**Background**
An integrator of robot arc-welding cells needs a two-axis workpiece positioner that tilts and turns fabricated frames under the torch. Each unit is fitted to one customer's floor, and some customers want another reach or axis height. We expect to sell 60 a year. We are a mid-sized machine builder with fabrication, machining and assembly; foundries, forges, moulders, extruders, gear cutters, heat treaters and printing bureaux are in reach.

**Goals**
- Carry 500 kg, its centre up to 424 mm off the turning axis and 0 to 400 mm above the table.
- Rated torque, own weight included: 3,350 N m tilting and 2,600 N m turning, up to 25°/s. Short moves at 90°/s.
- Tilt ±180°; turn without end.
- Work 1,500 mm across and 450 mm high swings fully, leaving 80 mm to the machine's column and 50 mm to the floor.
- Repeat within ±0.3 mm at 250 mm radius.
- With power lost, hold 1.5 times the worst load.
- Production cost below €17,000.

**Constraints**
- Length at most 2.1 m; height at most 1.25 m and loading height at most 700 mm in the loading position. Footprint within 1,100 × 700 mm; mass below 900 kg.
- The robot's controller drives both axes: 200 V three-phase servo, 4.5 kW together, with 24 V for brakes.
- Two welding sources return 350 A each, continuously. None of it may pass through bearings.
- Existing fixtures use four M16 on Ø200, two M16 and two Ø16 dowels on Ø350, and a Ø25 centre passage.
- Concrete floor, up to 10 mm out of level; M20 anchors allowed.
- Indoors, two shifts, with spatter and grinding dust.
- Cables, and whatever routine service replaces, come out with the table in place.
- Variants in reach or height must need no new tooling.

---

## What the work asks of two axes

Work 750 mm in radius needs at least 830 mm to the column, so the turning axis stands 850 mm from the upright's pad. The table's face lies 240 mm below the tilt axis. Work whose centre is 240 mm above the face then balances on that axis, and the worst case is a centre on the face. The rim of the work sweeps √(750² + 240²) = 787 mm about the tilt axis. With that axis at 850 mm, 63 mm remains to the floor, and the table loads at 610 mm.

- **Turning:** 4,905 N × 0.424 m = 2,080 N m.
- **Tilting:** the arm and table are estimated at 434 kg, 0.284 m below the axis, or 1,210 N m. With the work: √((1,177 + 1,210)² + 2,080²) = 3,170 N m.
- **Overturning at the tilt bearings:** the work is 1.54 m out and gives 7.5 kN m. With the arm, about 10.3 kN m.

## One arm, and nothing on the far side

| Layout | At the brief's limits | Result |
|---|---|---|
| Cradle with an outboard bearing | 749 mm to the pad, plus 2 × 830 mm for the work: 2.41 m | Too long, and blocks the robot |
| L-arm on one bearing | 1.849 m | Chosen; the joint takes 10.3 kN m |

The L-arm can't stand free. About the front levelling screws the work alone tips with 4,905 N × 1.10 m = 5.4 kN m. The pedestal's 367 kg would give only 3.3 kN m even if all of it sat at the rear edge. Six M20 anchors therefore hold the base down on its levelling screws. With the arm, 6.3 kN m over 0.894 m pulls the rear pair with 7 kN; their grip in the customer's concrete has to be worked out.

## A drive with an open middle

Cables must cross the tilt axis, and weld current the turning axis.

| Drive | Objection |
|---|---|
| Worm slewing ring | A typical 0.1° of play uses 0.44 of the 0.6 mm allowed at 250 mm radius, before wear |
| Motor in line with the reducer | Fills the centre |
| Hollow cycloidal reducer, motor beside it | Needs a gear pair; chosen |

The bought reducer is 37:1. Alone it would need a motor of 3,350 / (37 × 0.75) = 121 N m, so a gear pair of 18 and 137 teeth goes ahead of it: 281.6:1 in all.

| | Tilt | Turn |
|---|---|---|
| Motor | 2.5 kW, 16 N m | 2.0 kW, 12.7 N m |
| At the joint, 75% efficiency | 3,379 N m | 2,682 N m |
| Worst static load | 3,170 N m | 2,080 N m |
| Reducer at 5.3 rpm | 3,480 N m | 3,480 N m |

The tilt sizes the reducer: its bearings are rated for 12.7 kN m. The turning axis could use a smaller one, but one drive used twice halves the number of different drive parts to be made, which the cost aim favours.

The twelve M12 bolts between reducer and hub stand on Ø230, the smallest bolt circle that carries the arm. Overturning adds 4 × 10,300 / (12 × 0.23) = 15 kN to the worst bolt, against a preload near 55 kN. The peak, which the controller limits to 4,900 N m, needs 43 kN of friction there; twelve bolts give about 79 kN at a coefficient of 0.12.

## Boxes that carry the moment

Castings would need patterns for the pedestal, upright and arm, and new ones for every other reach. Welded S355 plate needs only another cutting file.

The upright is a box 300 × 164 mm of 10 mm plate. The weakest section of its back, across two access holes, is 244 × 10 mm. Even the full 10.3 kN m over the 160 mm between back and arm pad gives 26 MPa there, before notch effect.

Work 424 mm off centre and, at its highest, 629 mm above the arm's middle twists the arm by up to 4,905 N × √(0.424² + 0.629²) m = 3.7 kN m, to and fro as it tilts and turns. A screwed cover can't carry that, so a welded 6 mm floor closes the arm from its root to the rib, but for a 200 × 260 mm hand hole. Beyond the rib the underside is open for the drive. Stress at both openings, and fatigue of welds and hole edges in arm and upright, must be worked out before release.

Welding distorts plates. The seats for reducers, flanges and pad are therefore machined after stress relief, and all of them are reached from outside.

## Getting 700 A past the bearings

Endless turning rules out a cable to the table, and a contact on its rim would collect spatter. The table instead stands on a 2 mm laminate disc. Its bolts stand in laminate cups, and four laminate pegs carry the torque. A brass ring under the table holds a copper tube that passes down through the reducer to two bought brushes. Each brush takes 350 A over 40 × 31.8 mm, or 27.5 A/cm², and leads to a 120 mm² cable.

## Cables through a turning joint

Five cables rise through a clamp in the pedestal, cross the tilt axis inside an acetal liner, drop through the upright and are clamped again under the deck. About 1.7 m between the clamps is free to take the half turn each way. Acetal bell mouths and a bush in the arm's root keep the loom off steel edges.

## What each family is made of

At 60 a year, nothing here pays for a mould or a press tool.

| Pieces | Material | Process, and what it asks |
|---|---|---|
| Pedestal, upright, arm | S355, 6 to 30 mm | Laser or plasma cut, bent, welded; 8 mm inside bend radius |
| Covers | DC01, 2 mm | Laser cut, bent; split where a table or upright is in the way |
| Output hubs; table | S355; C45 | Plasma cut, milled |
| Gear housings | Aluminium 6061-T6 | Milled; reducer face and bearing seat in one set-up |
| Gears | 16MnCr5 | Turned, hobbed, case-hardened, seats ground |
| Guide tubes, motor adapters | C45 | Turned, drilled |
| Insulation, brush holder | Phenolic laminate | Routed, milled or turned |
| Current ring; shaft | Brass; copper | Turned, silver-soldered together |
| Cable guides | Acetal | Turned from tube |
| Clamp inserts | EPDM | Laser cut |
| Battery cap | Aluminium 1050 | Spun |

Reducers, motors with brake and absolute encoder, bearings, seals, brushes, sockets and cable clamps are bought.

## Building it, and getting back in

Reducer and hub go on from outside, gear, housing and motor from inside. The second drive is built into the arm on a bench. The arm is bolted to the upright there, and both are hoisted onto the tilt hub. Access holes let a key reach the flange bolts inside the box. Table and current shaft are lowered in; brushes, cables and the remaining covers follow.

The brush holder comes out through the arm's underside. The encoder battery sits under a cap on the pedestal's roof.

## Against the brief

| Target | Verdict |
|---|---|
| 500 kg at 424 mm | Not shown until 71% efficiency is measured; at an assumed 75%, tilt 3,170 of 3,379 N m; turn 2,080 of 2,682 N m |
| Rated torques | To be tested: 3,379 and 2,682 N m at an assumed 75% efficiency, so the tilt has 1% in hand; if short, the gear ratio must rise (300:1 at most) |
| 25°/s at rated torque | Motor speed met, 32°/s at 1,500 rpm; torque as above |
| 90°/s | Motor speed met, 4,224 of 4,500 rpm. Lifting the worst load takes 3,170 × 1.57 / 0.75 = 6.6 kW from a 2.5 kW motor: open until the makers confirm that overload or the buyer a lower load; loaded moves to be tested |
| ±180°, endless | Turn met: no cable crosses it. Tilt has the room, but its loom is unproven |
| Swing clearances | Met: 102 mm to the column, 63 mm to the floor |
| ±0.3 mm | To be tested |
| Holding, 1.5 times | Met: brake 19.6 × 281.6 = 5,520 N m, 1.74 times |
| Length, height, loading height | Met: 1,849, 1,102.5 and 610 mm |
| Footprint | Met: 957 × 620 mm over the pads |
| Below 900 kg | About 800 kg by estimate; to be weighed |
| 200 V, 4.5 kW | Met: 2.5 + 2.0 kW |
| 2 × 350 A | Path insulated from the bearings; heating to be tested |
| Fixture pattern | Met: all threads and dowels as listed, Ø25 clear |
| Floor 10 mm out | Met: the screws can lift 21 mm |
| Two shifts, spatter, dust | Drives are sealed; their life, and a guard against metal dust bridging the 2 mm insulation, are still to be worked out |
| Changes with table in place | Met: cables, brushes and battery are reached through covers; cable ends of 28 mm pass the 50 mm liner |
| Variants without tooling | Met: plates are cut, bent and machined to other files |
| Cost | Not costed; the shared drive and plate construction serve it. Quotes and shop hours must be summed first |

Weak spots, all still open:
- The tilt has only 7% torque in hand at the worst load.
- It has no hard stop, so the controller alone protects the loom, and a wrong zero could tear live cables. That need is missed. Before release, a trailing stop between pedestal and upright must be added, to end the tilt just beyond 180° each way; a fixed one would take its own width out of the full turn. Its follower's path past the drive cover has to be worked out, and so do buffers and seats that bear the peak of 4,900 N m and catch a loaded arm at 90°/s. The model doesn't have it yet.
- No encoder sits on the outputs; a lost zero is found again with a setting tab.
- The reducer's bolt circles and pilots must be confirmed before the seats are cut.
- Loom life under twist is unproven. Its 80 mm bends, 4.2 times the weld cables' diameter, need the cable maker's approval, then a twist test.

design.py (build123d, millimetres) builds the pieces and their assembly, and ends with product, the parts list, where each made piece names the folder of its shop programs. Its other words: bodies: what moves as one, the first standing still; joins: how the copies of a body hold; joints: a tree, each at 0 in the pose drawn; couples: gears, screws, belts and cables; cables: drawn only; order: each copy with the way it comes from, and how far; show: about six seconds of the product at work; stands: false if it is held, hung or bolted down; mounted: what a wall, door or bench holds; carries: the load of its use; yearly: how many are made in a year; spec: the ratings, loads, sizes and flows of such a product; drives: what moves each axis; tools: tool points with their payload; unit: two parts of one bought reducer or screw. Part 1 of 3:

FILE: design.py
"""Two-axis L-arm welding positioner for 500 kg: welded pedestal, upright and arm, and one gear unit used twice."""
import math

from build123d import *


# The machine is laid out with x along the arm from the base's rear edge, and turned on its site at the end.
# Drive pieces have z along their joint, zero on the plate that carries the drive, and the motor toward -x.


def circle_of(count, diameter, start=0, centre=(0, 0)):
    """Evenly spaced places on a pitch circle."""
    angles = [math.radians(start + 360 * k / count) for k in range(count)]
    return [(centre[0] + diameter / 2 * math.cos(a), centre[1] + diameter / 2 * math.sin(a)) for a in angles]


def both_sides(places):
    """The places, then their mirror images across the x axis."""
    return [*places, *((x, -y) for x, y in reversed(places) if y)]


def between(points, x):
    """The height of a polyline at x."""
    (x0, y0), (x1, y1) = next((a, b) for a, b in zip(points, points[1:]) if x <= b[0] or b is points[-1])
    return y0 + (y1 - y0) * (x - x0) / (x1 - x0)


# ---------------------------------------------------------------- main sizes
AXIS_HEIGHT = 850
ARM_LENGTH = 850
TABLE_DROP = 240
PLATE, BOX_PLATE, SKIN, SHEET = 20, 10, 6, 2  # plate thicknesses
SKIN_RADIUS, SHEET_RADIUS = 8, 2  # inside the bends
SLIP, PRESS = 0.04, 0.03  # play of a pilot or a dowel; interference of a dowel
LEAD_IN = 1
EDGE_BREAK = 0.4  # on the edges that a hand meets: milled on the table and at the machined steps, elsewhere dressed by hand before painting
# Beside a bought pilot, a diamond pin clocks the piece: the two lands of its g6 head bear round the circle, and it gives over 0.1 toward the pilot and away from it
DIAMOND_LAND, DIAMOND_SHANK, DIAMOND_UNDER = 1.6, 10, 0.01
HUB_PIN, HOUSING_PIN = (10, 13.5, 6), (8, 11.5, 6)  # head, its length, shank: the head sits on its shoulder and ends 0.5 short of the floor of the reducer's hole
PITCH = {3: 0.5, 4: 0.7, 5: 0.8, 6: 1, 8: 1.25, 10: 1.5, 12: 1.75, 16: 2, 20: 2.5}
CLEAR = {3: 3.4, 4: 4.5, 5: 5.5, 6: 6.6, 8: 9, 10: 11, 12: 13.5, 16: 17.5}
TAP_DRILL = {3: 2.5, 4: 3.3, 5: 4.2, 6: 5, 8: 6.8, 10: 8.5, 12: 10.2, 16: 14, 20: 17.5}
WASHER = {8: (8.4, 16, 1.6), 12: (13, 24, 2.5), 16: (17, 30, 3)}  # ISO 7089
LOCK_WASHER, SPRING_WASHER, EARTH_WASHER = (8.7, 13.5, 2.5), (10.5, 23, 2.5), (6.4, 11, 0.7)  # DIN 25201, DIN 6796, DIN 6798; drawn flat
CORD, GROOVE_WIDTH, GROOVE_DEPTH = 3, 4, 2.3  # metric O-rings, squeezed 23% in a groove filled to 77%

# ---------------------------------------------------------------- drive
# Hollow cycloidal reducer, sized by the tilt's overturning moment of 10.3 kNm: arm and drive, and the work 424 beyond the table's axis.
# Ratio, ratings and envelope are those of the RV-260C class; its bolt circles and pilots are not from a maker's drawing, and its discs, pins and cranks are not drawn
REDUCER_RATIO = 37
CASE_D, CASE_PILOT, CASE_BORE, CARRIER_D, CARRIER_FLANGE = 390, 335, 290, 250, 270
CASE_Z, CASE_FLANGE, CASE_BACK, CASE_FRONT, CASE_COUNTERBORE = -1, 24, -58, 26, (20, 9)
OUTPUT_Z, OUTPUT_PILOT, CARRIER_BACK = 31, 130, -71
OUTPUT_DEPTH, TUBE_DEPTH, HOUSING_DEPTH, SLEEVE_FLANGE = 22, 14, 18, 15
MAIN_BEARING_WIDTH, MAIN_BEARING_Z = 22, (-52, -10)
CASE_BOLTS = circle_of(16, 364, 11.25)
HUB_CIRCLE = 230
HUB_DOWEL_ANGLE, HOUSING_DOWEL_ANGLE = 15, 90
HUB_BOLTS, HUB_DOWEL = circle_of(12, HUB_CIRCLE), circle_of(1, HUB_CIRCLE, HUB_DOWEL_ANGLE)
# The reducer's seat is cut in the carrying plate, from outside only: a land, a bore and the threads. Nothing bears on the plate's back
PLATE_BORE, LAND_D = CASE_PILOT + 0.2, CASE_D + 4
# Output hub
HUB_D, HUB_THICK, HUB_COUNTERBORE = 384, 25, (20, 13)
HUB_Z = OUTPUT_Z + HUB_THICK
LOAD_CIRCLE = 360
LOAD_BOLTS = circle_of(12, LOAD_CIRCLE)
LOAD_DOWEL = circle_of(1, LOAD_CIRCLE, 15)
DOWEL = 10
# Grease enters low, behind the centre gear, crosses the reducer, and leaves at its far end: through the carrier, and out at the hub's rim
INLET, GREASE_PITCH = [(-98, 95)], 1  # M10 x 1
OUTLET_ANGLE, OUTLET_Z, OUTLET_D, OUTLET_THREAD = -15, OUTPUT_Z + HUB_THICK / 2, 9, 12
OUTLET, OUTLET_DEPTH = circle_of(1, HUB_CIRCLE, OUTLET_ANGLE), (HUB_D - HUB_CIRCLE) / 2 + 6
PORT_D, PORT_RING, VENT_D, VENT_Z = 8, 10, 5, 15  # the vent draws from between the front main bearing and the oil seal
# First stage
MODULE, PINION_TEETH, GEAR_TEETH, BACKLASH = 2, 18, 137, 0.15
MOTOR_X = -MODULE * (PINION_TEETH + GEAR_TEETH) / 2
GEAR_Z, GEAR_WIDTH, GEAR_BORE, GEAR_SHOULDER, GEAR_FILLET = -73, 20, 80, 98, 1.5
GEAR_SCREWS, GEAR_COUNTERBORE = circle_of(6, 132), (15, 9)
GREASE_HOLES, GREASE_HOLE_D = circle_of(6, 200, 30), 25
PINION_Z, PINION_WIDTH, PINION_NECK, PINION_HUB, PINION_HUB_Z, PINION_BACK = -72, 22, 28, 34, -107, -135
KEY, KEY_LENGTH, KEY_Z, KEY_SEAT, KEYWAY_TO = 6, 18, -124, 7.5, 13.8  # DIN 6885 for a shaft of 22
CHIP_GROOVE = (28.4, 3)
# Gear housing: its lip guides it onto the reducer's case, the centre gear's bearing centres it, and it is screwed to the case's back
HOUSING_D, HOUSING_LOBE, HOUSING_CAVITY, HOUSING_LIP, HOUSING_FLOOR, HOUSING_BACK = 348, 170, 288, CASE_BACK + 4, -96, -122
HOUSING_CIRCLE, HOUSING_COUNTERBORE, HOUSING_RING = 318, (15, 9), 296
HOUSING_SCREWS = circle_of(8, HOUSING_CIRCLE, 22.5)
HOUSING_DOWELS, HOUSING_DOWEL = circle_of(1, HOUSING_CIRCLE, HOUSING_DOWEL_ANGLE), (8, 12)
JACKING_HOLES, JACKING_THREAD = circle_of(2, HOUSING_CIRCLE, 45), 20  # two of the housing's own screws push it off
BEARING_BORE, BEARING_D, BEARING_WIDTH, BEARING_RELIEF = 90, 115, 13, (108, 2)  # 6818
BEARING_LANDS, BEARING_RACE, BEARING_BALL = (99, 106), 109.5, 7
BEARING_Z, BEARING_FLOAT = HOUSING_FLOOR - BEARING_WIDTH, 0.5  # the reducer locates the gear, so the outer ring stays off its shoulder
GEAR_JOURNAL, BEARING_SEAT = BEARING_BORE + 0.025, BEARING_D + 0.03  # m5; G7, so that the housing slides off the bearing
SEAL_D, SEAL_WIDTH, SEAL_Z, HOUSING_BORE = 85, 8, HOUSING_BACK, 76  # DIN 3760, 70 x 85 x 8, fitted from outside
PINION_POCKET_Z = -68
BACK_THREAD = (8, 16, 20)
# Guide tube for the cables
TUBE_D, TUBE_BORE, TUBE_FLANGE, TUBE_Z, TUBE_FRONT, TUBE_BACK, TUBE_GROOVE_Z = 70, 60, 108, 20, 28, -128, 11
TUBE_SCREWS = circle_of(4, 92, 45)
# Servo motor with a 130 flange (pilot 110, four M8 on 145), and its adapter
MOTOR_Z, MOTOR_SQUARE, MOTOR_FLANGE, MOTOR_PILOT, PILOT_HEIGHT = -142, 130, 12, 110, 5
SHAFT_D, SHAFT_END, BRAKE_Z, ENCODER_Z, MOTOR_BACK, ENCODER_D = 22, -111, -262, -304, -332, 100
ROTOR = [(SHAFT_D - 0.01, SHAFT_END), (25, MOTOR_Z + PILOT_HEIGHT - 1), (64, -166), (25, -246), (10, ENCODER_Z + 4)]  # each step's diameter and front
MOTOR_SCREWS = circle_of(4, 145, 45)
TILT_STACK = 24  # the tilt's motor is the next longer one of the same frame
POWER_PLUG, ENCODER_PLUG = (23, -235, 73, 60), (17, -318, 56, 48)  # thread, z, reach of its shoulder, length
ADAPTER_D, ADAPTER_SPIGOT, ADAPTER_NOSE, ADAPTER_BORE, ADAPTER_GROOVE_Z = 166, 56, -110, 44, -118
ADAPTER_FLOOR = MOTOR_Z + PILOT_HEIGHT + GROOVE_DEPTH
# Drive cover: an octagon with a tail over the hand hole. It parts at two opposite corners, so that it comes off under the table or the upright
COVER_FLAT, COVER_TAIL, COVER_HEIGHT, COVER_OPENING, COVER_FOOT, COVER_GAP = 209, (-436, 82), 54, 389, 18, 0.5
COVER_CORNER = COVER_FLAT * math.tan(math.radians(22.5))
COVER_OUTLINE = both_sides([(COVER_FLAT, COVER_CORNER), (COVER_CORNER, COVER_FLAT), (-COVER_CORNER, COVER_FLAT), COVER_TAIL])
COVER_SCREWS = both_sides([(155.5, 155.5), (-155, 195.5), (-406, 104.5)])
SMALL_THREAD = (5, 10, 14)
HAND_HOLE = (-335, 110, 120)  # centre, length, width
# Zero: a tab is screwed to the carrying plate's edge, and a blade laid against it enters the mark in the tilt flange or under the table
TAB_HOLES = (8, 20)  # from the tab's straight edge, which lies on the centre line
TAB_TIP, TAB_TAIL, TAB_WIDTH, TAB_THICK, TAB_CORNER, TAB_SINK = 66, 8, 28, 5, 12, 11.2
TAB_SCREWS = [(0, -y) for y in TAB_HOLES]
MARK_WIDTH, MARK_DEPTH, FLANGE_MARK, TABLE_MARK = 3, 2, 196, 222  # the last two: the radius at which each mark begins

# ---------------------------------------------------------------- pedestal
BASE_LENGTH, BASE_WIDTH, BASE_THICK, BASE_Z = 950, 600, 30, 12
BASE_TOP = BASE_Z + BASE_THICK
LEVELLERS = both_sides([(x, 275) for x in (78, 478, 922)])
ANCHORS, ANCHOR_D = [(x - 50, y) for x, y in LEVELLERS], 24
PAD_D, PAD_THICK, PAD_DIMPLE, PAD_FLOOR, LEVELLER_LENGTH = 70, 10, 21, 8, 65  # the pads end 3 short of the anchor holes; they are laid on site
LEVELLER_FLATS, LOCK_NUT, LOCK_NUT_Z = 30, 10, 61  # the nuts are parked under the heads, and are run down onto the base once it is level
WALL_X, WALL_WIDTH, WALL_TOP, WALL_CORNER = 504, 500, 211, 16
LIFTING_HOLES, LIFTING_D = both_sides([(176, 215)]), 30
SHELL_HALF, ROOF_Z, SHOULDER, REAR_X, REAR_SLOPE = 240, 1050, 108, 20, 7
ROOF_THREADS = [(239, 20), (279, 20)]
TOE_PLATE, TOE_PLATE_HEIGHT, TOE_HEIGHT, TOE_SLOPE = 25, 204, 182, 24
RIB_X, RIB_HEIGHT, RIB_Z = 311, 80, (440, 260)
TAB_PARK = (29, 40)  # between uses, each rib keeps one zero tab
FRAME_INSET, FRAME_BORDER, FRAME_SPLIT = 12, 28, 170
FRAME_HALF = SHELL_HALF - SKIN
FRAME_TOP = (ROOF_Z - SKIN - BASE_TOP) / math.cos(math.radians(REAR_SLOPE)) - 1
FRAME_SHOULDER = SHOULDER - SKIN * (1 - math.tan(math.radians(22.5)))
REAR_SCREWS = both_sides([(FRAME_SPLIT + 16, 218), (425, 218), (660, 218), (895, 218), (FRAME_TOP - 15, 122), (FRAME_TOP - 15, 0)])
PANEL_SCREWS = both_sides([(18, 218), (FRAME_SPLIT - 16, 218)])
SOCKET_ROW, SOCKET_DEPTH = 86, 28
WELD_SOCKETS, POWER_SOCKETS, ENCODER_SOCKETS, EARTH_SCREWS = ([(SOCKET_ROW, y) for y in ys] for ys in ((175, 120), (-60, 60), (-110, 5), (-150, -180)))
LARGE_SOCKET, SMALL_SOCKET, SOCKET_PITCH = 25, 20, 1.5
# Encoder battery under the grey cap
CAP_X, CAP_D, CAP_HEIGHT, CAP_WALL, CAP_RADIUS = 398, 156, 46.5, 1.5, 3
CAP_POSTS = both_sides([(0, 62)])
BOARD_X, BOARD_SIZE, BOARD_THICK, BOARD_SPACER = 379, (44, 70), 1.6, 8
BOARD_HOLES, BOARD_HOLE_D, JACK_X, JACK_Y = both_sides([(-17, 30), (17, 30)]), 3.2, 14, 12
BATTERY_X, BATTERY_EAR, BATTERY_SCREWS = 432, 3, both_sides([(0, 35)])
CELL_D, CELL_LENGTH, JACK_PITCH = 14.5, 50.5, 2.5  # size AA; JST XH
LEAD_X, LEAD_HOLE, LEAD_BORE = 340, 16, 7

# ---------------------------------------------------------------- upright: x is the height above the tilt axis
FLANGE_D, FLANGE_THICK, FLANGE_SPIGOT, FLANGE_BORE = 405, 22, 3, 100
SPIGOT_D = OUTPUT_PILOT - 0.2  # guides the upright onto its dowel
FLANGE_X = WALL_X + HUB_Z
UPRIGHT_TOP, UPRIGHT_FOOT, UPRIGHT_WIDTH, UPRIGHT_DEPTH, SIDE_INSET = 252.5, -595, 300, 144, 10
BACK_END = 140  # the back plates end in a land beside the flange's rim
BOX_X = FLANGE_X + FLANGE_THICK
FRONT_X = BOX_X + UPRIGHT_DEPTH
BOX_WIDTH = UPRIGHT_WIDTH - 2 * SIDE_INSET - 2 * BOX_PLATE
ACCESS_D, ACCESS_HOLES = 28, [(x, y) for x, y in LOAD_BOLTS if abs(y) < BOX_WIDTH / 2]
ROUND_COVER_D, ROUND_OPENING, ROUND_SCREWS = 196, 144, circle_of(4, 170)
TOP_SUNK, OVAL, OVAL_OPENING = 8, (172, 122), (132, 82)
OVAL_SCREWS, TOP_THREADS = both_sides([(52, 0), (0, 77), (-52, 0)]), both_sides([(50, 110), (-50, 110)])
DRAIN_D = 12
ARM_PAD_TOP, ARM_PAD_THICK, STRIP_WIDTH, STRIP_HEIGHT = -160, 23, 55, 2
PAD_ACCESS = [(x, y) for x, y in ACCESS_HOLES if x < ARM_PAD_TOP]
ARM_ROWS = [-197 - 90 * k for k in range(5)]
ARM_THREADS, ARM_BOLTS = both_sides([(x, 120) for x in ARM_ROWS[:2]]), both_sides([(ARM_ROWS[1], 120)])
REAR_BOLTS = both_sides([(x, 112) for x in ARM_ROWS[2:]])  # those below the deck go in from behind, through holes in the upright's back
ARM_DOWELS, ARM_DOWEL = both_sides([(-422, 120)]), 12
PASSAGE, PASSAGE_D = (-410, 0), 100  # the pad's is bored after welding, with the dowel holes, so that the root bush enters both plates
# The loom touches only acetal on its way: a liner that floats in the tilt's guide tube with a bell mouth on each end, and a bush in the arm's root
LINER_D, LINER_BORE, LINER_PLAY = TUBE_BORE - 0.4, 50, 0.5
BELL_D, BELL_LENGTH, BELL_RADIUS, BELL_SOCKET, BELL_PRESS = 106, 34, 20, (56, 12), 0.1
BELL_Z = (TUBE_BACK - LINER_PLAY, HUB_Z + FLANGE_THICK + LINER_PLAY)
LINER_ENDS = (BELL_Z[0] - BELL_SOCKET[1], BELL_Z[1] + BELL_SOCKET[1])
ROOT_BUSH_D, ROOT_BUSH_BORE, ROOT_BUSH_END, ROOT_BUSH_RADIUS = PASSAGE_D - 0.6, 76, 28, 10
ROOT_BUSH_COLLAR = (112, 0.1 - STRIP_HEIGHT, -0.1)  # diameter and faces: it lies shut in between the pad's strips

# ---------------------------------------------------------------- table and weld return
TABLE_D, TABLE_THICK, TABLE_BORE, TABLE_PHASE, TABLE_COUNTERBORE = 500, 25, 60, 15, (28, 19)
INSULATION, INSULATOR_BORE = 2, 152
TABLE_Z = HUB_Z + INSULATION
TABLE_FACE = TABLE_Z + TABLE_THICK
TABLE_BOLTS = circle_of(12, LOAD_CIRCLE, TABLE_PHASE)
FIXTURE_THREADS, FIXTURE_DOWELS, FIXTURE_D = circle_of(4, 200) + circle_of(2, 350), circle_of(2, 350, 90), 16
FIXTURE_THREAD, FIXTURE_DOWEL_DEPTH = (FIXTURE_D, 18, 22), 16  # blind, so that no bolt or spatter reaches the insulation
# Each table bolt stands in a laminate cup under a silicone cap, on disc springs that keep its 9 kN as the laminate settles
COLLAR_D, COLLAR_BORE, COLLAR_HEAD, COLLAR_CUP, COLLAR_LIP, COLLAR_HOLE = 16, 12.5, 27.8, 24.4, 2, 16.2
BOLT_CAP, BOLT_CAP_SKIRT, DISC_SPRINGS = 2, (20, 5), (12.2, 23, 4.6)
COLLAR_TOP = TABLE_FACE - BOLT_CAP - 0.5
# Laminate pegs carry the table's torque, 31 MPa at the peak: pressed into the hub, and with 0.02 of play in the table
PEG_CIRCLE, PEG_D, PEG_PLAY, PEG_DEPTH, PEG_LENGTH = 300, 24, 0.02, 12, 25.6
PEGS, TABLE_PEGS = circle_of(4, PEG_CIRCLE, 45), circle_of(4, PEG_CIRCLE, 45 + TABLE_PHASE)
COLLAR_Z = TABLE_FACE - TABLE_COUNTERBORE[1]
RING_D, RING_Z, RING_BORE, RING_SOCKET_Z, RING_SCREWS, RING_THREAD = 100, 46, 25, 76, circle_of(6, 80), (8, 15.5, 19.5)
STEM_D, STEM_BORE, JOURNAL_D, JOURNAL_Z, STEM_END = 50, 30, 48, -130, -188
STEM_CONE = (8, 15)  # off the diameter, and length: 15 degrees, to part the shoes
HOLDER_SIZE, HOLDER_BACK, HOLDER_Z, HOLDER_BORE, HOLDER_RECESS, LID_THICK = (100, 220), 18, -172, 54, 8, 6
HOLDER_SCREWS = both_sides([(36, 85), (-36, 85)])
HOLDER_DOWELS, HOLDER_DOWEL_HOLE = [(39, 62), (-39, -62)], 8.1
LID_SCREWS, LID_THREAD = [(39, 0), (-39, 0)], (6, 16, 20)
# The shoes are copper-graphite brushes to IEC 60136, 40 x 32 x 50: 27 A a cm2, pressed on with 35 kPa
SHOE_WIDTH, SHOE_HEIGHT, SHOE_END, SHOE_PLAY, POCKET_END, POCKET_RADIUS = 40, 31.8, 65, 0.1, 97, 9
SHOE_FLOAT, SHOE_WEAR = 1, 2.5  # sideways, for the shaft's run-out; inward, until the braid's ferrule meets the lid
SHOE_Z, SHOE_TIP = HOLDER_Z + SHOE_PLAY, 15  # the tip is a land, so that the shoe has no feather edge
FERRULE_Y, FERRULE_D, FERRULE_HEIGHT, BRAID_D, LID_WINDOW = 42, 12, 10, 11, 24  # the braid's lug passes the window
TERMINALS, TERMINAL_FLATS, TERMINAL_HEIGHT, TERMINAL_STUD, TERMINAL_THREAD = both_sides([(0, 135)]), 32, 50, 15, (10, 17, 21)
SPRING_D, SPRING_WIRE, SPRING_COILS, SPRING_FREE, SPRING_SEAT, SPRING_BORE = 16, 1.6, 8, 63, 53, 17  # 46 N
SPRING_FITTED = POCKET_END - SPRING_SEAT

# ---------------------------------------------------------------- arm: zero is on the deck, at the rotation axis
ROOT_X, ROOT_THICK, ROOT_WIDTH, ROOT_TOP, ROOT_FOOT, ROOT_CORNER = FRONT_X + ARM_PAD_THICK, 23, 320, -TABLE_DROP - 8, -609, 8
TURN_X, DECK_Z = ROOT_X + ARM_LENGTH, AXIS_HEIGHT - TABLE_DROP - TABLE_FACE
ARM_ROOT, ARM_KINK, ARM_NOSE, ARM_HALF, NOSE_CHAMFER, DECK_STEP, DECK_LIP = ROOT_THICK - ARM_LENGTH, -210, 229, 215, 50, -497, 2
DECK_EDGE = [(ARM_ROOT, ROOT_WIDTH / 2), (ARM_KINK, ARM_HALF), (ARM_NOSE - NOSE_CHAMFER, ARM_HALF), (ARM_NOSE, ARM_HALF - NOSE_CHAMFER)]
SIDE_LINE = [(x - DECK_LIP * back, y - DECK_LIP) for (x, y), back in zip(DECK_EDGE[:3], (0, 0, 0.5))]
NOSE_X = ARM_NOSE - DECK_LIP - SKIN
SIDE_END = NOSE_X + SKIN * math.sqrt(0.5)
SIDE_LINE.append((SIDE_END, SIDE_LINE[2][1] - (SIDE_END - SIDE_LINE[2][0])))
NOSE_HALF = SIDE_LINE[3][1] - SKIN * math.sqrt(0.5)
INSIDE_LINE = [*((x - SKIN * back, y - SKIN - 0.1) for (x, y), back in zip(SIDE_LINE[:3], (0, 0, 0.4))), (NOSE_X, NOSE_HALF - 0.2)]
BELLY_LINE = [(ARM_ROOT, -275), (-369, -353), (-194, -353), (NOSE_X, -273)]
BELLY_RAIL, BELLY_WINDOW, BELLY_CORNER = 21, (-465, 198), 30
LOOM_HOLE = (-660, 200, 260, 90)  # centre, width, length and corner radius of the hand hole under the loom
BELLY_SCREWS = both_sides([(x, between(INSIDE_LINE, x) - BELLY_RAIL / 2) for x in (-808, -650, -478, -285, -130, 20, 160)])
NOSE_SCREWS, NOSE_HOLES, NOSE_HOLE_D = both_sides([(-203, 25)]), both_sides([(-66, 120)]), 6
SIDE_HOLE_Z = -50
CLAMP_X, SPARE_CLAMP_X = -475, -445
CLAMP_SIZE, CLAMP_PITCH, CLAMP_HEIGHT, CLAMP_BORE, CLAMP_PLATE = (30, 86), 66, 66, 50, 3  # DIN 3015-1, group 6
INSERT_D, INSERT_THICK, INSERT_SLIT = 52, 20, 0.6
LOOM = {"power": (0, -9, 14), "encoder": (-13.5, -9.5, 9), "earth": (13, -8, 6), "right return": (10.5, 6.5, 19), "left return": (-10.5, 6.5, 19)}  # place and diameter
CLAMP_SCREWS = both_sides([(0, CLAMP_PITCH / 2)])
DECK_THREADS = [(at + x, y) for at in (CLAMP_X, SPARE_CLAMP_X) for x, y in CLAMP_SCREWS]
RIB_WINDOW, RIB_EARTH = (-130, 210, 220), (-280, 0)  # centre, height, width; place of the earth screw
LOOM_X, LOOM_Y, LOOM_BEND = RIB_X - CLAMP_HEIGHT / 2, 160, 80
BOND_SCREWS = [(0, 120), (0, -60)]
RIB_THREADS = [*((x, y - LOOM_Y) for x, y in CLAMP_SCREWS), *BOND_SCREWS]
PARK_THREADS = [(TAB_PARK[0], TAB_PARK[1] + y) for _, y in TAB_SCREWS]
WELD_LUG, BRAID_LUG, EARTH_LUG = (10.5, 28, 4.5, 22, 65), (10.5, 25, 3, 15, 50), (6.4, 12, 1.2, 8, 28)  # hole, palm width and thickness, barrel, length

# ---------------------------------------------------------------- turned sections as (diameter, z)
TUBE_OUTSIDE = [(TUBE_D - 3, TUBE_BACK), (TUBE_D, TUBE_BACK + 4), (TUBE_D, TUBE_Z), (TUBE_FLANGE, TUBE_Z), (TUBE_FLANGE, TUBE_FRONT)]
TUBE_INSIDE = [(TUBE_BORE + 4, TUBE_FRONT), (TUBE_BORE, TUBE_FRONT - 2), (TUBE_BORE, TUBE_BACK + 2), (TUBE_BORE + 4, TUBE_BACK)]
ADAPTER_OUTSIDE = [(ADAPTER_SPIGOT - 2, ADAPTER_NOSE), (ADAPTER_SPIGOT - SLIP, ADAPTER_NOSE - LEAD_IN), (ADAPTER_SPIGOT - SLIP, HOUSING_BACK),
                   (ADAPTER_D, HOUSING_BACK), (ADAPTER_D, MOTOR_Z)]
ADAPTER_INSIDE = [(MOTOR_PILOT + 2, MOTOR_Z), (MOTOR_PILOT, MOTOR_Z + LEAD_IN), (MOTOR_PILOT, ADAPTER_FLOOR), (ADAPTER_BORE, ADAPTER_FLOOR), (ADAPTER_BORE, ADAPTER_NOSE)]
GEAR_TIP, PINION_TIP = MODULE * (GEAR_TEETH + 2), MODULE * (PINION_TEETH + 2)
GEAR_OUTSIDE = [(GEAR_JOURNAL - 2, BEARING_Z), (GEAR_JOURNAL, BEARING_Z + LEAD_IN), (GEAR_JOURNAL, HOUSING_FLOOR), (GEAR_SHOULDER, HOUSING_FLOOR),
                (GEAR_SHOULDER, GEAR_Z - GEAR_WIDTH), (GEAR_TIP, GEAR_Z - GEAR_WIDTH), (GEAR_TIP, GEAR_Z)]
GEAR_INSIDE = [(GEAR_BORE + 2, GEAR_Z), (GEAR_BORE, GEAR_Z - LEAD_IN), (GEAR_BORE, BEARING_Z)]
PINION_OUTSIDE = [(PINION_TIP, PINION_Z), (PINION_TIP, PINION_Z - PINION_WIDTH), (PINION_NECK, PINION_Z - PINION_WIDTH),
                  (PINION_NECK, PINION_HUB_Z), (PINION_HUB, PINION_HUB_Z), (PINION_HUB, PINION_BACK)]
PINION_INSIDE = [(SHAFT_D + 1, PINION_BACK), (SHAFT_D, PINION_BACK + 0.5), (SHAFT_D, SHAFT_END), (CLEAR[8], SHAFT_END),
                 (CLEAR[8], PINION_Z - GEAR_COUNTERBORE[1]), (GEAR_COUNTERBORE[0], PINION_Z - GEAR_COUNTERBORE[1]), (GEAR_COUNTERBORE[0], PINION_Z)]
COLLAR_OUTSIDE = [(COLLAR_D - 1, HUB_Z + 0.5), (COLLAR_D, HUB_Z + 1), (COLLAR_D, COLLAR_Z), (COLLAR_HEAD, COLLAR_Z), (COLLAR_HEAD, COLLAR_TOP)]
COLLAR_INSIDE = [(COLLAR_CUP + 0.6, COLLAR_TOP), (COLLAR_CUP, COLLAR_TOP - 0.3), (COLLAR_CUP, COLLAR_Z + COLLAR_LIP), (COLLAR_BORE, COLLAR_Z + COLLAR_LIP), (COLLAR_BORE, HUB_Z + 0.5)]
PEG_OUTSIDE = [(PEG_D - 2 * LEAD_IN, 0), (PEG_D, LEAD_IN), (PEG_D, PEG_LENGTH - LEAD_IN), (PEG_D - 2 * LEAD_IN, PEG_LENGTH)]
BUSH_OUTSIDE = [(OUTPUT_PILOT - 2, RING_Z), (OUTPUT_PILOT - 0.15, RING_Z + LEAD_IN), (OUTPUT_PILOT - 0.15, HUB_Z), (INSULATOR_BORE - 2, HUB_Z), (INSULATOR_BORE - 2, TABLE_Z)]
BUSH_INSIDE = [(RING_D + 1, RING_Z), (RING_D, RING_Z + 0.5), (RING_D, TABLE_Z)]
RING_OUTSIDE = [(TABLE_BORE - 1, TABLE_FACE), (TABLE_BORE - SLIP, TABLE_FACE - 0.5), (TABLE_BORE - SLIP, TABLE_Z), (RING_D - 0.15, TABLE_Z), (RING_D - 0.15, RING_Z)]
RING_INSIDE = [(JOURNAL_D + 2, RING_Z), (JOURNAL_D, RING_Z + LEAD_IN), (JOURNAL_D, RING_SOCKET_Z), (RING_BORE, RING_SOCKET_Z), (RING_BORE, TABLE_FACE)]
STEM_LOWER = [(JOURNAL_D - STEM_CONE[0], STEM_END), (JOURNAL_D, STEM_END + STEM_CONE[1]), (JOURNAL_D, JOURNAL_Z - 1), (STEM_D, JOURNAL_Z)]
STEM_UPPER = [(JOURNAL_D - 2, RING_SOCKET_Z), (JOURNAL_D - 0.15, RING_SOCKET_Z - LEAD_IN), (JOURNAL_D - 0.15, RING_Z - 2), (STEM_D, RING_Z - 3)]
LINER_SPIGOT = BELL_SOCKET[0] + BELL_PRESS
LINER_REAR, LINER_FRONT = ([(LINER_SPIGOT - 1, end), (LINER_SPIGOT, end + way), (LINER_SPIGOT, z + way), (LINER_D, z + 3 * way)] for end, z, way in zip(LINER_ENDS, BELL_Z, (1, -1)))
BELL_INSIDE = [(BELL_SOCKET[0] + 1, 0), (BELL_SOCKET[0], 0.5), BELL_SOCKET, (LINER_BORE, BELL_SOCKET[1])]
BELL_OUTSIDE = [(BELL_D - 4, BELL_LENGTH), (BELL_D, BELL_LENGTH - 2), (BELL_D, 0)]
ROOT_BUSH_REAR, ROOT_BUSH_FRONT = ([(ROOT_BUSH_D - 2, -way * ROOT_BUSH_END), (ROOT_BUSH_D, -way * (ROOT_BUSH_END - LEAD_IN)), (ROOT_BUSH_D, z), (ROOT_BUSH_COLLAR[0], z)]
                                   for z, way in zip(ROOT_BUSH_COLLAR[1:], (1, -1)))


# ---------------------------------------------------------------- features that several pieces use
def outline(points, radius=0):
    """A polygon, its corners rounded."""
    with BuildSketch() as sketch:
        Polygon(*points, align=None)
        if radius:
            fillet(sketch.vertices(), radius)
    return sketch.sketch


def section(points):
    """The half section of a round piece, from (diameter, z)."""
    with BuildSketch(Plane.XZ) as sketch:
        Polygon(*[(d / 2, z) for d, z in points], align=None)
    return sketch.sketch


def band(inside, outside, low, high):
    """The half section of a plain ring or groove."""
    return section([(inside, low), (outside, low), (outside, high), (inside, high)])


def through(places, diameter):
    """Holes through the piece being built, along z."""
    with Locations(*places):
        Hole(diameter / 2)


def blind(places, z, diameter, depth, way=-1):
    """Flat-bottomed holes from the level z, downward or upward."""
    with Locations(*[(x, y, z + way * depth / 2) for x, y in places]):
        Cylinder(diameter / 2, depth, mode=Mode.SUBTRACT)


def tapped(places, z, thread, way=-1):
    """Blind threads, with the tap drill's hole beyond them."""
    size, depth, drilled = thread
    blind(places, z, size, depth, way)
    blind(places, z, TAP_DRILL[size], drilled, way)


def tab_threads(x, z):
    """Two threads for a zero tab, in a plate's edge that faces +x."""
    size, depth, drilled = SMALL_THREAD
    for diameter, deep in ((size, depth), (TAP_DRILL[size], drilled)):
        with Locations(*[(x - deep / 2, y, z) for y in TAB_HOLES]):
            Cylinder(diameter / 2, deep, rotation=(0, 90, 0), mode=Mode.SUBTRACT)


def lead_in(diameter, z, way=-1, place=(0, 0), size=LEAD_IN):
    """The chamfer at the mouth of a bore that runs from z, downward or upward."""
    cone = section([(0, z), (diameter + 2 * size, z), (diameter, z + way * size), (0, z + way * size)])
    revolve(Pos(*place) * cone, Axis((*place, 0), (0, 0, 1)), mode=Mode.SUBTRACT)


def mouths(places, z, diameter):
    """Breaks the edges of holes that run down from z."""
    for place in places:
        lead_in(diameter, z, place=place, size=EDGE_BREAK)


def circles(part, diameter):
    """The round edges of that diameter, from the lowest up."""
    return part.edges().filter_by(GeomType.CIRCLE).filter_by(lambda edge: abs(edge.radius - diameter / 2) < 0.01).sort_by(Axis.Z)


def break_edges(plate, thick, free=lambda middle: True):
    """Breaks the edges where the faces of the plate being built meet its cut sides. Those that are not free lie in a weld."""
    def square(edge):
        normals = [face.normal_at(edge @ 0.5) for face in plate.faces() if edge in face.edges()]
        return abs(normals[0].dot(normals[-1])) < 0.5 and not plate.part.is_inside(edge @ 0.5 + (normals[0] - normals[-1]) * 0.1)

    chamfer([edge for edge in plate.edges() if abs(edge.length - thick) > 0.01 and free(edge @ 0.5) and square(edge)], EDGE_BREAK)


def radial(angle, z, rim, diameter, depth):
    """A hole from the radius rim toward the axis."""
    with Locations(Rot(0, 0, angle) * Pos(rim - depth / 2, 0, z)):
        Cylinder(diameter / 2, depth, rotation=(0, 90, 0), mode=Mode.SUBTRACT)


def zero_mark(start, rim, z):
    """A groove in the face that looks down from z, out to the rim. One flank lies on the centre line."""
    with BuildSketch(Plane.XY.offset(z)) as groove:
        SlotCenterToCenter(rim - start, MARK_WIDTH)
    return Pos((start + rim) / 2, -MARK_WIDTH / 2) * groove.sketch


def drive_seat():
    """What a plate that carries a drive has cut in it: the reducer's bore and threads, and the hand hole."""
    through([(0, 0)], PLATE_BORE)
    lead_in(PLATE_BORE, CASE_Z)
    through(CASE_BOLTS, 12)
    extrude(hand_hole(), -PLATE, mode=Mode.SUBTRACT)


def hand_hole():
    with BuildSketch() as sketch:
        with Locations((HAND_HOLE[0], 0)):
            RectangleRounded(*HAND_HOLE[1:], 25)
    return sketch.sketch


def folded(plane, rows, thick, radius, break_near=False, break_far=False):
    """A plate bent about the plane's normal. A row (u, v, near, far) is a corner of one face and the plate's two edges there; the metal lies to the left.
    Either of those edges may be broken."""
    along, corners = plane.z_dir, [plane.from_local_coords((u, v, 0)) for u, v, _, _ in rows]
    ways = [(b - a).normalized() for a, b in zip(corners, corners[1:])]
    turns = [0, *(math.atan2(a.cross(b).dot(along), a.dot(b)) for a, b in zip(ways, ways[1:])), 0]
    radii = [radius + thick if turn > 0 else -radius for turn in turns]
    setbacks = [r * math.tan(turn / 2) for r, turn in zip(radii, turns)]
    with BuildPart() as sheet:
        for k, way in enumerate(ways):
            left, start, end = along.cross(way), corners[k] + way * setbacks[k], corners[k + 1] - way * setbacks[k + 1]
            (near, far), (next_near, next_far), length = rows[k][2:], rows[k + 1][2:], (end - start).length
            with BuildSketch(Plane(start, x_dir=way, z_dir=left)):
                Polygon((0, -far), (length, -next_far), (length, -next_near), (0, -near), align=None)
            extrude(amount=thick, dir=left)
            broken = [(near, next_near)] * break_near + [(far, next_far)] * break_far
            for first, last in broken:
                run = end - start + along * (last - first)
                reach = EDGE_BREAK * round(run.length / length)  # a mitred edge crosses the section at a slant
                with BuildSketch(Plane(start, x_dir=left, z_dir=way)):
                    with Locations((0, first), (thick, first)):
                        Polygon((EDGE_BREAK, 0), (0, reach), (-EDGE_BREAK, 0), (0, -reach), align=None)
                extrude(amount=run.length, dir=run.normalized(), mode=Mode.SUBTRACT)
            if abs(turns[k + 1]) > 1e-6:
                with BuildSketch(Plane(end, x_dir=left, z_dir=way)):
                    Polygon((0, next_near), (thick, next_near), (thick, next_far), (0, next_far), align=None)
                    for _, last in broken:
                        with Locations((0, last), (thick, last)):
                            RegularPolygon(EDGE_BREAK, 4, mode=Mode.SUBTRACT)
                revolve(axis=Axis(end + left * radii[k + 1], along * math.copysign(1, turns[k + 1])), revolution_arc=math.degrees(abs(turns[k + 1])))
    return sheet.part


def tooth_gaps(teeth, z):
    """The gaps of a 20 degree involute gear, with a tooth on +x."""
    pitch, pressure = MODULE * teeth / 2, math.radians(20)
    base, root, beyond = pitch * math.cos(pressure), pitch - 1.25 * MODULE, pitch + 1.1 * MODULE

    def flank(r, side):
        roll = math.acos(min(base / r, 1))
        half = (math.pi * MODULE / 2 + BACKLASH) / (2 * pitch) - (math.tan(pressure) - pressure) + math.tan(roll) - roll
        return r * math.cos(half), side * r * math.sin(half)

    start = max(base, root)
    with BuildSketch() as gap:
        with BuildLine():
            for side in (1, -1):
                if start > root:
                    Line(flank(root, side), flank(start, side))
                Spline(*(flank(start + (beyond - start) * k / 4, side) for k in range(5)))
            Line(flank(root, 1), flank(root, -1))
            ThreePointArc(flank(beyond, 1), (beyond, 0), flank(beyond, -1))
        make_face()
    return [Pos(0, 0, z) * Rot(0, 0, 360 * (k + 0.5) / teeth) * gap.face() for k in range(teeth)]


def turned(points):
    """A round piece from its section alone."""
    with BuildPart() as piece:
        revolve(section(points), Axis.Z)
    return piece.part


# ---------------------------------------------------------------- pedestal
def make_base_plate():
    with BuildPart() as base:
        with BuildSketch():
            RectangleRounded(BASE_LENGTH, BASE_WIDTH, 5, align=(Align.MIN, Align.CENTER))
        extrude(amount=BASE_THICK)
        through(ANCHORS, ANCHOR_D)
        break_edges(base, BASE_THICK)
        through(LEVELLERS, 20)
    return base.part


def make_levelling_pad():
    return turned([(0, 0), (0, PAD_FLOOR), (PAD_DIMPLE, PAD_FLOOR), (PAD_DIMPLE, PAD_THICK), (PAD_D - 2, PAD_THICK), (PAD_D, PAD_THICK - 1), (PAD_D, 0)])


def make_wall():
    half = WALL_WIDTH / 2
    with BuildPart() as wall:
        extrude(outline(both_sides([(WALL_TOP, half - WALL_CORNER), (WALL_TOP - WALL_CORNER, half), (BASE_TOP - AXIS_HEIGHT, half)])), -PLATE)
        through(LIFTING_HOLES, LIFTING_D)
        break_edges(wall, PLATE, lambda middle: middle.X > BASE_TOP - AXIS_HEIGHT + 1)
        blind([(0, 0)], 0, LAND_D, -CASE_Z)
        drive_seat()
        tapped(COVER_SCREWS, 0, SMALL_THREAD)
        tab_threads(WALL_TOP, -PLATE / 2)
    return wall.part


def roof_threads():
    """The threads in one half of the roof, by size."""
    half = lambda x, places: [(x + u, v) for u, v in places if v > 0]
    return {6: ROOF_THREADS, 5: half(CAP_X, CAP_POSTS), 4: half(BATTERY_X, BATTERY_SCREWS), 3: half(BOARD_X, BOARD_HOLES)}


def make_right_shell(dressed=True):
    corners = [(SHELL_HALF, BASE_TOP), (SHELL_HALF, ROOF_Z - SHOULDER), (SHELL_HALF - SHOULDER, ROOF_Z), (0, ROOF_Z)]
    rows = [(y, z, REAR_X + (z - BASE_TOP) * math.tan(math.radians(REAR_SLOPE)), WALL_X - PLATE) for y, z in corners]
    with BuildPart() as shell:
        add(folded(Plane.YZ, rows, SKIN, SKIN_RADIUS, break_near=dressed))
        blind([(LEAD_X, 0)], ROOF_Z, LEAD_HOLE, SKIN)
        for size, places in roof_threads().items():
            blind(places, ROOF_Z, size, SKIN)
    return shell.part


def make_left_shell(dressed=True):
    with BuildPart() as shell:
        add(make_right_shell(dressed))
        mirror(about=Plane.XZ, mode=Mode.REPLACE)
    return shell.part


def make_toe_plate():
    with BuildPart() as plate:
        Box(TOE_PLATE_HEIGHT, WALL_WIDTH, TOE_PLATE, align=(Align.MIN, Align.CENTER, Align.MIN))
        break_edges(plate, TOE_PLATE, lambda middle: middle.X > 1 and middle.Z > 1)
    return plate.part


def make_toe():
    """A sloping top with two triangular cheeks; zero is the middle of its upper edge."""
    sin, cos, tan = (f(math.radians(TOE_SLOPE)) for f in (math.sin, math.cos, math.tan))
    edges = lambda depth: (depth * tan, (TOE_HEIGHT - depth * cos) / sin)
    heel = TOE_HEIGHT * cos - 4
    half = [(SHELL_HALF, -heel, *edges(heel)), (SHELL_HALF, 0, *edges(SKIN + SKIN_RADIUS)), (SHELL_HALF - 34, 0, *edges(SKIN))]
    with BuildPart() as toe:
        add(folded(Plane((0, 0, 0), x_dir=(0, 1, 0), z_dir=(cos, 0, -sin)), [*half, *((-y, *rest) for y, *rest in reversed(half))], SKIN, SKIN_RADIUS))
    return toe.part


def make_pedestal_rib():
    with BuildPart() as rib:
        Box(RIB_HEIGHT, 2 * FRAME_HALF, BOX_PLATE, align=(Align.CENTER, Align.CENTER, Align.MIN))
        through(RIB_THREADS, 6)
        through(PARK_THREADS, 5)
    return rib.part


def make_zero_tab():
    with BuildPart() as tab:
        extrude(outline([(-TAB_TAIL, 0), (-TAB_TAIL, -TAB_WIDTH), (TAB_TIP - TAB_CORNER, -TAB_WIDTH), (TAB_TIP, TAB_CORNER - TAB_WIDTH), (TAB_TIP, 0)], 1), TAB_THICK)
        with Locations(*[(x, y, TAB_THICK) for x, y in TAB_SCREWS]):
            CounterSinkHole(CLEAR[5] / 2, TAB_SINK / 2, counter_sink_angle=90)
    return tab.part


def rear_outline(foot, inset, radius):
    """The pedestal's back from the height foot up, drawn in by inset."""
    cut = inset * math.tan(math.radians(22.5))
    return outline(both_sides([(FRAME_TOP - inset, FRAME_HALF - FRAME_SHOULDER - cut), (FRAME_TOP - FRAME_SHOULDER - cut - 1, FRAME_HALF - inset), (foot, FRAME_HALF - inset)]), radius)


def make_rear_frame():
    with BuildPart() as frame:
        extrude(rear_outline(0, 0, SKIN_RADIUS + 2), SKIN)
        extrude(rear_outline(FRAME_SPLIT + FRAME_BORDER, FRAME_BORDER, 20), SKIN, mode=Mode.SUBTRACT)
        with BuildSketch():
            with Locations((SOCKET_ROW, 0)):
                RectangleRounded(FRAME_SPLIT - 2 * FRAME_BORDER, 2 * (FRAME_HALF - FRAME_BORDER), 20)
        extrude(amount=SKIN, mode=Mode.SUBTRACT)
        through(REAR_SCREWS + PANEL_SCREWS, 6)
    return frame.part


def make_rear_cover():
    with BuildPart() as cover:
        extrude(rear_outline(FRAME_SPLIT + 1, 5, 6), SHEET)
        break_edges(cover, SHEET)
        through(REAR_SCREWS, CLEAR[6])
    return cover.part


def make_connector_plate():
    with BuildPart() as plate:
        extrude(outline(both_sides([(FRAME_SPLIT - 1, FRAME_HALF - 5), (6, FRAME_HALF - 5)]), 6), SKIN)
        break_edges(plate, SKIN)
        through(PANEL_SCREWS, CLEAR[6])
        through(WELD_SOCKETS + POWER_SOCKETS, LARGE_SOCKET)
        through(ENCODER_SOCKETS, SMALL_SOCKET)
        through(EARTH_SCREWS, 6)
    return plate.part


def make_clamp_insert():
    """A rubber disc that a clamp squeezes onto the loom; each cable is laid in through its slit."""
    with BuildPart() as insert:
        with BuildSketch():
            Circle(INSERT_D / 2)
            for x, y, diameter in LOOM.values():
                with Locations(Pos(x, y) * Rot(0, 0, math.degrees(math.atan2(y, x)))):
                    Circle(diameter / 2, mode=Mode.SUBTRACT)
                    Rectangle(INSERT_D, INSERT_SLIT, align=(Align.MIN, Align.CENTER), mode=Mode.SUBTRACT)
        extrude(amount=INSERT_THICK / 2, both=True)
    return insert.part


def make_battery_cap():
    with BuildPart() as cap:
        Cylinder(CAP_D / 2, CAP_HEIGHT, align=(Align.CENTER, Align.CENTER, Align.MIN))
        fillet(cap.edges().sort_by(Axis.Z)[0], CAP_RADIUS + CAP_WALL)
        offset(amount=-CAP_WALL, openings=cap.faces().sort_by(Axis.Z)[-1])
        through(CAP_POSTS, CLEAR[5])
    return cap.part


def make_battery_board():
    with BuildPart() as board:
        with BuildSketch():
            Rectangle(*BOARD_SIZE)
        extrude(amount=BOARD_THICK)
        through(BOARD_HOLES, BOARD_HOLE_D)
    return board.part


# ---------------------------------------------------------------- drive
def housing_outline():
    """A disc, and a lobe under the motor, joined by their tangents."""
    lean = math.acos((HOUSING_D - HOUSING_LOBE) / 2 / MOTOR_X)
    large = (HOUSING_D / 2 * math.cos(lean), HOUSING_D / 2 * math.sin(lean))
    small = (MOTOR_X + HOUSING_LOBE / 2 * math.cos(lean), HOUSING_LOBE / 2 * math.sin(lean))
    with BuildSketch() as sketch:
        Circle(HOUSING_D / 2)
        with Locations((MOTOR_X, 0)):
            Circle(HOUSING_LOBE / 2)
        Polygon(*both_sides([large, small]), align=None)
    return sketch.sketch

def make_gear_housing():
    centre, motor = [(0, 0)], [(MOTOR_X, 0)]
    with BuildPart() as housing:
        extrude(Pos(0, 0, HOUSING_BACK) * housing_outline(), HOUSING_LIP - HOUSING_BACK)
        blind(centre, HOUSING_LIP, PLATE_BORE, HOUSING_LIP - CASE_BACK)
        lead_in(PLATE_BORE, HOUSING_LIP)
        blind(centre, CASE_BACK, HOUSING_CAVITY, CASE_BACK - HOUSING_FLOOR)
        blind(centre, HOUSING_FLOOR, BEARING_SEAT, BEARING_WIDTH + BEARING_FLOAT)
        lead_in(BEARING_SEAT, HOUSING_FLOOR)
        blind(centre, BEARING_Z, *BEARING_RELIEF)
        blind(centre, SEAL_Z, SEAL_D, SEAL_WIDTH, 1)
        lead_in(SEAL_D, SEAL_Z, 1)
        through(centre, HOUSING_BORE)
        middle = HOUSING_RING + CORD
        revolve(band(middle - GROOVE_WIDTH, middle + GROOVE_WIDTH, CASE_BACK - GROOVE_DEPTH, CASE_BACK), Axis.Z, mode=Mode.SUBTRACT)
        blind(motor, HOUSING_BACK, ADAPTER_SPIGOT, PINION_POCKET_Z - HOUSING_BACK, 1)
        lead_in(ADAPTER_SPIGOT, HOUSING_BACK, 1, motor[0])
        through(HOUSING_SCREWS, CLEAR[8])
        blind(HOUSING_SCREWS, HOUSING_BACK, *HOUSING_COUNTERBORE, 1)
        through(JACKING_HOLES, 8)
        blind(JACKING_HOLES, HOUSING_BACK, CLEAR[8], CASE_BACK - JACKING_THREAD - HOUSING_BACK, 1)
        blind(HOUSING_DOWELS, CASE_BACK, HOUSING_PIN[2] - PRESS, HOUSING_DOWEL[1])
        blind(HOLDER_DOWELS, HOUSING_BACK, HOUSING_DOWEL[0] - PRESS, HOUSING_DOWEL[1], 1)
        tapped([(MOTOR_X + x, y) for x, y in MOTOR_SCREWS] + HOLDER_SCREWS, HOUSING_BACK, BACK_THREAD, 1)
        tapped(TERMINALS, HOUSING_BACK, TERMINAL_THREAD, 1)
        through(INLET, 10)
    return housing.part


def make_motor_adapter():
    with BuildPart() as adapter:
        revolve(section(ADAPTER_OUTSIDE + ADAPTER_INSIDE), Axis.Z)
        revolve(band(ADAPTER_SPIGOT - 2 * GROOVE_DEPTH, ADAPTER_SPIGOT, ADAPTER_GROOVE_Z, ADAPTER_GROOVE_Z + GROOVE_WIDTH), Axis.Z, mode=Mode.SUBTRACT)
        through(MOTOR_SCREWS, CLEAR[8])
    return adapter.part


def make_centre_gear():
    with BuildPart() as gear:
        revolve(section(GEAR_OUTSIDE + GEAR_INSIDE), Axis.Z)
        fillet(gear.edges().filter_by(GeomType.CIRCLE).filter_by(lambda edge: abs(edge.radius - GEAR_SHOULDER / 2) < 0.01).sort_by(Axis.Z)[-1], GEAR_FILLET)
        through(GREASE_HOLES, GREASE_HOLE_D)
        through(GEAR_SCREWS, CLEAR[8])
        blind(GEAR_SCREWS, GEAR_Z - GEAR_WIDTH, *GEAR_COUNTERBORE, 1)
        extrude(tooth_gaps(GEAR_TEETH, GEAR_Z), GEAR_WIDTH, dir=(0, 0, -1), mode=Mode.SUBTRACT)
    return gear.part


def make_pinion():
    with BuildPart() as pinion:
        revolve(section(PINION_OUTSIDE + PINION_INSIDE), Axis.Z)
        blind([(0, 0)], SHAFT_END, *CHIP_GROOVE)
        with BuildSketch(Plane.XY.offset(PINION_BACK)):
            Rectangle(KEYWAY_TO, KEY, align=(Align.MIN, Align.CENTER))
        extrude(amount=SHAFT_END - PINION_BACK, mode=Mode.SUBTRACT)
        extrude(tooth_gaps(PINION_TEETH, PINION_Z), PINION_WIDTH, dir=(0, 0, -1), mode=Mode.SUBTRACT)
    return pinion.part


def make_guide_tube():
    with BuildPart() as tube:
        revolve(section(TUBE_OUTSIDE + TUBE_INSIDE), Axis.Z)
        through(TUBE_SCREWS, CLEAR[6])
    return tube.part


def make_output_hub():
    with BuildPart() as hub:
        revolve(band(OUTPUT_PILOT, HUB_D, OUTPUT_Z, HUB_Z), Axis.Z)
        lead_in(OUTPUT_PILOT, HUB_Z)
        lead_in(OUTPUT_PILOT, OUTPUT_Z, 1)
        through(HUB_BOLTS, CLEAR[12])
        blind(HUB_BOLTS, HUB_Z, *HUB_COUNTERBORE)
        through(LOAD_BOLTS, 12)
        through(HUB_DOWEL, HUB_PIN[2] - PRESS)
        through(LOAD_DOWEL, DOWEL - PRESS)
        blind(PEGS, HUB_Z, PEG_D - PRESS, PEG_DEPTH)
        blind(OUTLET, OUTPUT_Z, PORT_RING + 2 * CORD, GROOVE_DEPTH, 1)
        blind(OUTLET, OUTPUT_Z, PORT_D, OUTLET_Z - OUTPUT_Z, 1)
        radial(OUTLET_ANGLE, OUTLET_Z, HUB_D / 2, OUTLET_D, OUTLET_DEPTH)
        radial(OUTLET_ANGLE, OUTLET_Z, HUB_D / 2, 10, OUTLET_THREAD)
    return hub.part


def cover_half(first, dressed):
    """Half of the top, with four walls from the corner first on; those along the tail and at the two front corners have a foot."""
    root, relief, gap = SHEET + SHEET_RADIUS + 1, 1, COVER_GAP
    mitres = {0: (16, 16), 2: (50, 0), 4: (0, 50), 6: (16, 16)}
    corners = [Vector(*p) for p in COVER_OUTLINE]
    with BuildSketch(Plane.XY.offset(COVER_HEIGHT)) as top:
        Polygon(*COVER_OUTLINE, align=None)
        offset(amount=-root, kind=Kind.INTERSECTION)
        Circle(COVER_OPENING / 2, mode=Mode.SUBTRACT)
        inward = Vector(0, 0, 1).cross(corners[first]).normalized()
        split(bisect_by=Plane(inward * gap, z_dir=inward))
    with BuildPart() as cover:
        extrude(top.sketch, -SHEET)
        if dressed:
            break_edges(cover, SHEET, lambda middle: middle.dot(inward) < 2 * gap or math.hypot(middle.X, middle.Y) < COVER_OPENING / 2 + 1)
        for k in (wall % 8 for wall in range(first, first + 4)):
            start, end = corners[k], corners[(k + 1) % 8]
            way, length = (end - start).normalized(), (end - start).length
            before, after = (math.tan(math.radians(way.get_angle(other) / 2)) for other in (start - corners[k - 1], corners[(k + 2) % 8] - end))
            bend = (root * before + relief, length - root * after - relief)
            wall = (SHEET * before + gap, length - SHEET * after - gap)
            rows = [(root, COVER_HEIGHT, *bend), (0, COVER_HEIGHT, *bend), (0, COVER_HEIGHT - root - 1, *wall), (0, 0, *wall)]
            if k in mitres:
                rows[3:] = [(0, SHEET, *wall), (-COVER_FOOT, SHEET, wall[0] + mitres[k][0], wall[1] - mitres[k][1])]
            plane = Plane(start, x_dir=Vector(0, 0, 1).cross(way), z_dir=way)
            add(folded(plane, rows, SHEET, SHEET_RADIUS, break_near=dressed, break_far=dressed))
            if dressed and k in mitres:
                break_edges(cover, SHEET, lambda middle: abs(plane.to_local_coords(middle).X + COVER_FOOT) < 0.01)
        through(COVER_SCREWS, CLEAR[5])
    return cover.part


def make_drive_cover(dressed=True):
    return cover_half(1, dressed)


def make_drive_guard(dressed=True):
    return cover_half(5, dressed)


# ---------------------------------------------------------------- upright
def make_tilt_flange():
    with BuildPart() as flange:
        spigot = [(SPIGOT_D, 0), (SPIGOT_D, 0.5 - FLANGE_SPIGOT), (SPIGOT_D - 1, -FLANGE_SPIGOT)]
        revolve(section([(FLANGE_BORE, -FLANGE_SPIGOT), (FLANGE_BORE, FLANGE_THICK), (FLANGE_D, FLANGE_THICK), (FLANGE_D, 0), *spigot]), Axis.Z)
        chamfer(circles(flange, FLANGE_D), EDGE_BREAK)
        through(LOAD_BOLTS, CLEAR[12])
        through(LOAD_DOWEL, DOWEL + SLIP)
        extrude(zero_mark(FLANGE_MARK, FLANGE_D / 2, 0), MARK_DEPTH, mode=Mode.SUBTRACT)
    return flange.part


def upright_plate(low, high):
    """The outline of a plate of the upright's full width."""
    return outline(both_sides([(high, UPRIGHT_WIDTH / 2), (low, UPRIGHT_WIDTH / 2)]))


def make_upper_back():
    with BuildPart() as back:
        extrude(upright_plate(BACK_END, UPRIGHT_TOP), -BOX_PLATE)
        break_edges(back, BOX_PLATE, lambda middle: middle.X > BACK_END + 1)
        through([(0, 0)], FLANGE_D)
    return back.part


def make_lower_back():
    with BuildPart() as back:
        extrude(upright_plate(UPRIGHT_FOOT, -BACK_END), -BOX_PLATE)
        break_edges(back, BOX_PLATE, lambda middle: middle.X < -BACK_END - 1)
        through([(0, 0)], FLANGE_D)
        through(REAR_BOLTS, ACCESS_D)
    return back.part


def make_upright_side():
    with BuildPart() as side:
        Box(UPRIGHT_TOP - UPRIGHT_FOOT, UPRIGHT_DEPTH, BOX_PLATE, align=Align.MIN)
        break_edges(side, BOX_PLATE, lambda middle: 1 < middle.Y < UPRIGHT_DEPTH - 1)
    return side.part


def make_upright_front():
    with BuildPart() as front:
        extrude(upright_plate(ARM_PAD_TOP, UPRIGHT_TOP), BOX_PLATE)
        through([(0, 0)], ROUND_OPENING)
        through(ACCESS_HOLES, ACCESS_D)
        break_edges(front, BOX_PLATE)
        through(ROUND_SCREWS, 6)
    return front.part


def make_arm_pad():
    with BuildPart() as pad:
        extrude(upright_plate(UPRIGHT_FOOT, ARM_PAD_TOP), ARM_PAD_THICK)
        with BuildSketch(Plane.XY.offset(ARM_PAD_THICK)):
            Rectangle(-2 * UPRIGHT_FOOT, UPRIGHT_WIDTH - 2 * STRIP_WIDTH)
        extrude(amount=-STRIP_HEIGHT, mode=Mode.SUBTRACT)
        break_edges(pad, ARM_PAD_THICK, lambda middle: middle.X < ARM_PAD_TOP - 1 or middle.Z > 1)
        through(ACCESS_HOLES, ACCESS_D)
        chamfer(circles(pad, ACCESS_D).filter_by_position(Axis.Z, 1, ARM_PAD_THICK), EDGE_BREAK)
        through([PASSAGE], PASSAGE_D)
        through(ARM_THREADS, 16)
        mouths(ARM_THREADS, ARM_PAD_THICK, 16)
        through(REAR_BOLTS, CLEAR[16])
        through(ARM_DOWELS, ARM_DOWEL - PRESS)
    return pad.part


def make_upright_top():
    with BuildPart() as top:
        with BuildSketch():
            Rectangle(UPRIGHT_DEPTH, BOX_WIDTH)
            SlotOverall(*OVAL_OPENING, rotation=90, mode=Mode.SUBTRACT)
        extrude(amount=-BOX_PLATE)
        through(OVAL_SCREWS, 6)
        through(TOP_THREADS, 12)
        mouths(TOP_THREADS, 0, 12)
    return top.part


def make_upright_bottom():
    with BuildPart() as bottom:
        Box(UPRIGHT_DEPTH, BOX_WIDTH, BOX_PLATE, align=(Align.CENTER, Align.CENTER, Align.MIN))
        through([(0, 0)], DRAIN_D)
    return bottom.part


def make_oval_lid():
    with BuildPart() as lid:
        with BuildSketch():
            SlotOverall(*OVAL, rotation=90)
        extrude(amount=SHEET)
        break_edges(lid, SHEET)
        through(OVAL_SCREWS, CLEAR[6])
    return lid.part


def make_round_cover():
    with BuildPart() as cover:
        with BuildSketch():
            Circle(ROUND_COVER_D / 2)
        extrude(amount=SHEET)
        break_edges(cover, SHEET)
        through(ROUND_SCREWS, CLEAR[6])
    return cover.part


def make_cable_liner():
    return turned([*LINER_REAR, *LINER_FRONT[::-1], *((LINER_BORE, end) for end in LINER_ENDS[::-1])])


def make_bell_mouth():
    with BuildPart() as bell:
        revolve(section([*BELL_INSIDE, (LINER_BORE, BELL_LENGTH), *BELL_OUTSIDE]), Axis.Z)
        fillet(circles(bell, LINER_BORE)[-1], BELL_RADIUS)
    return bell.part
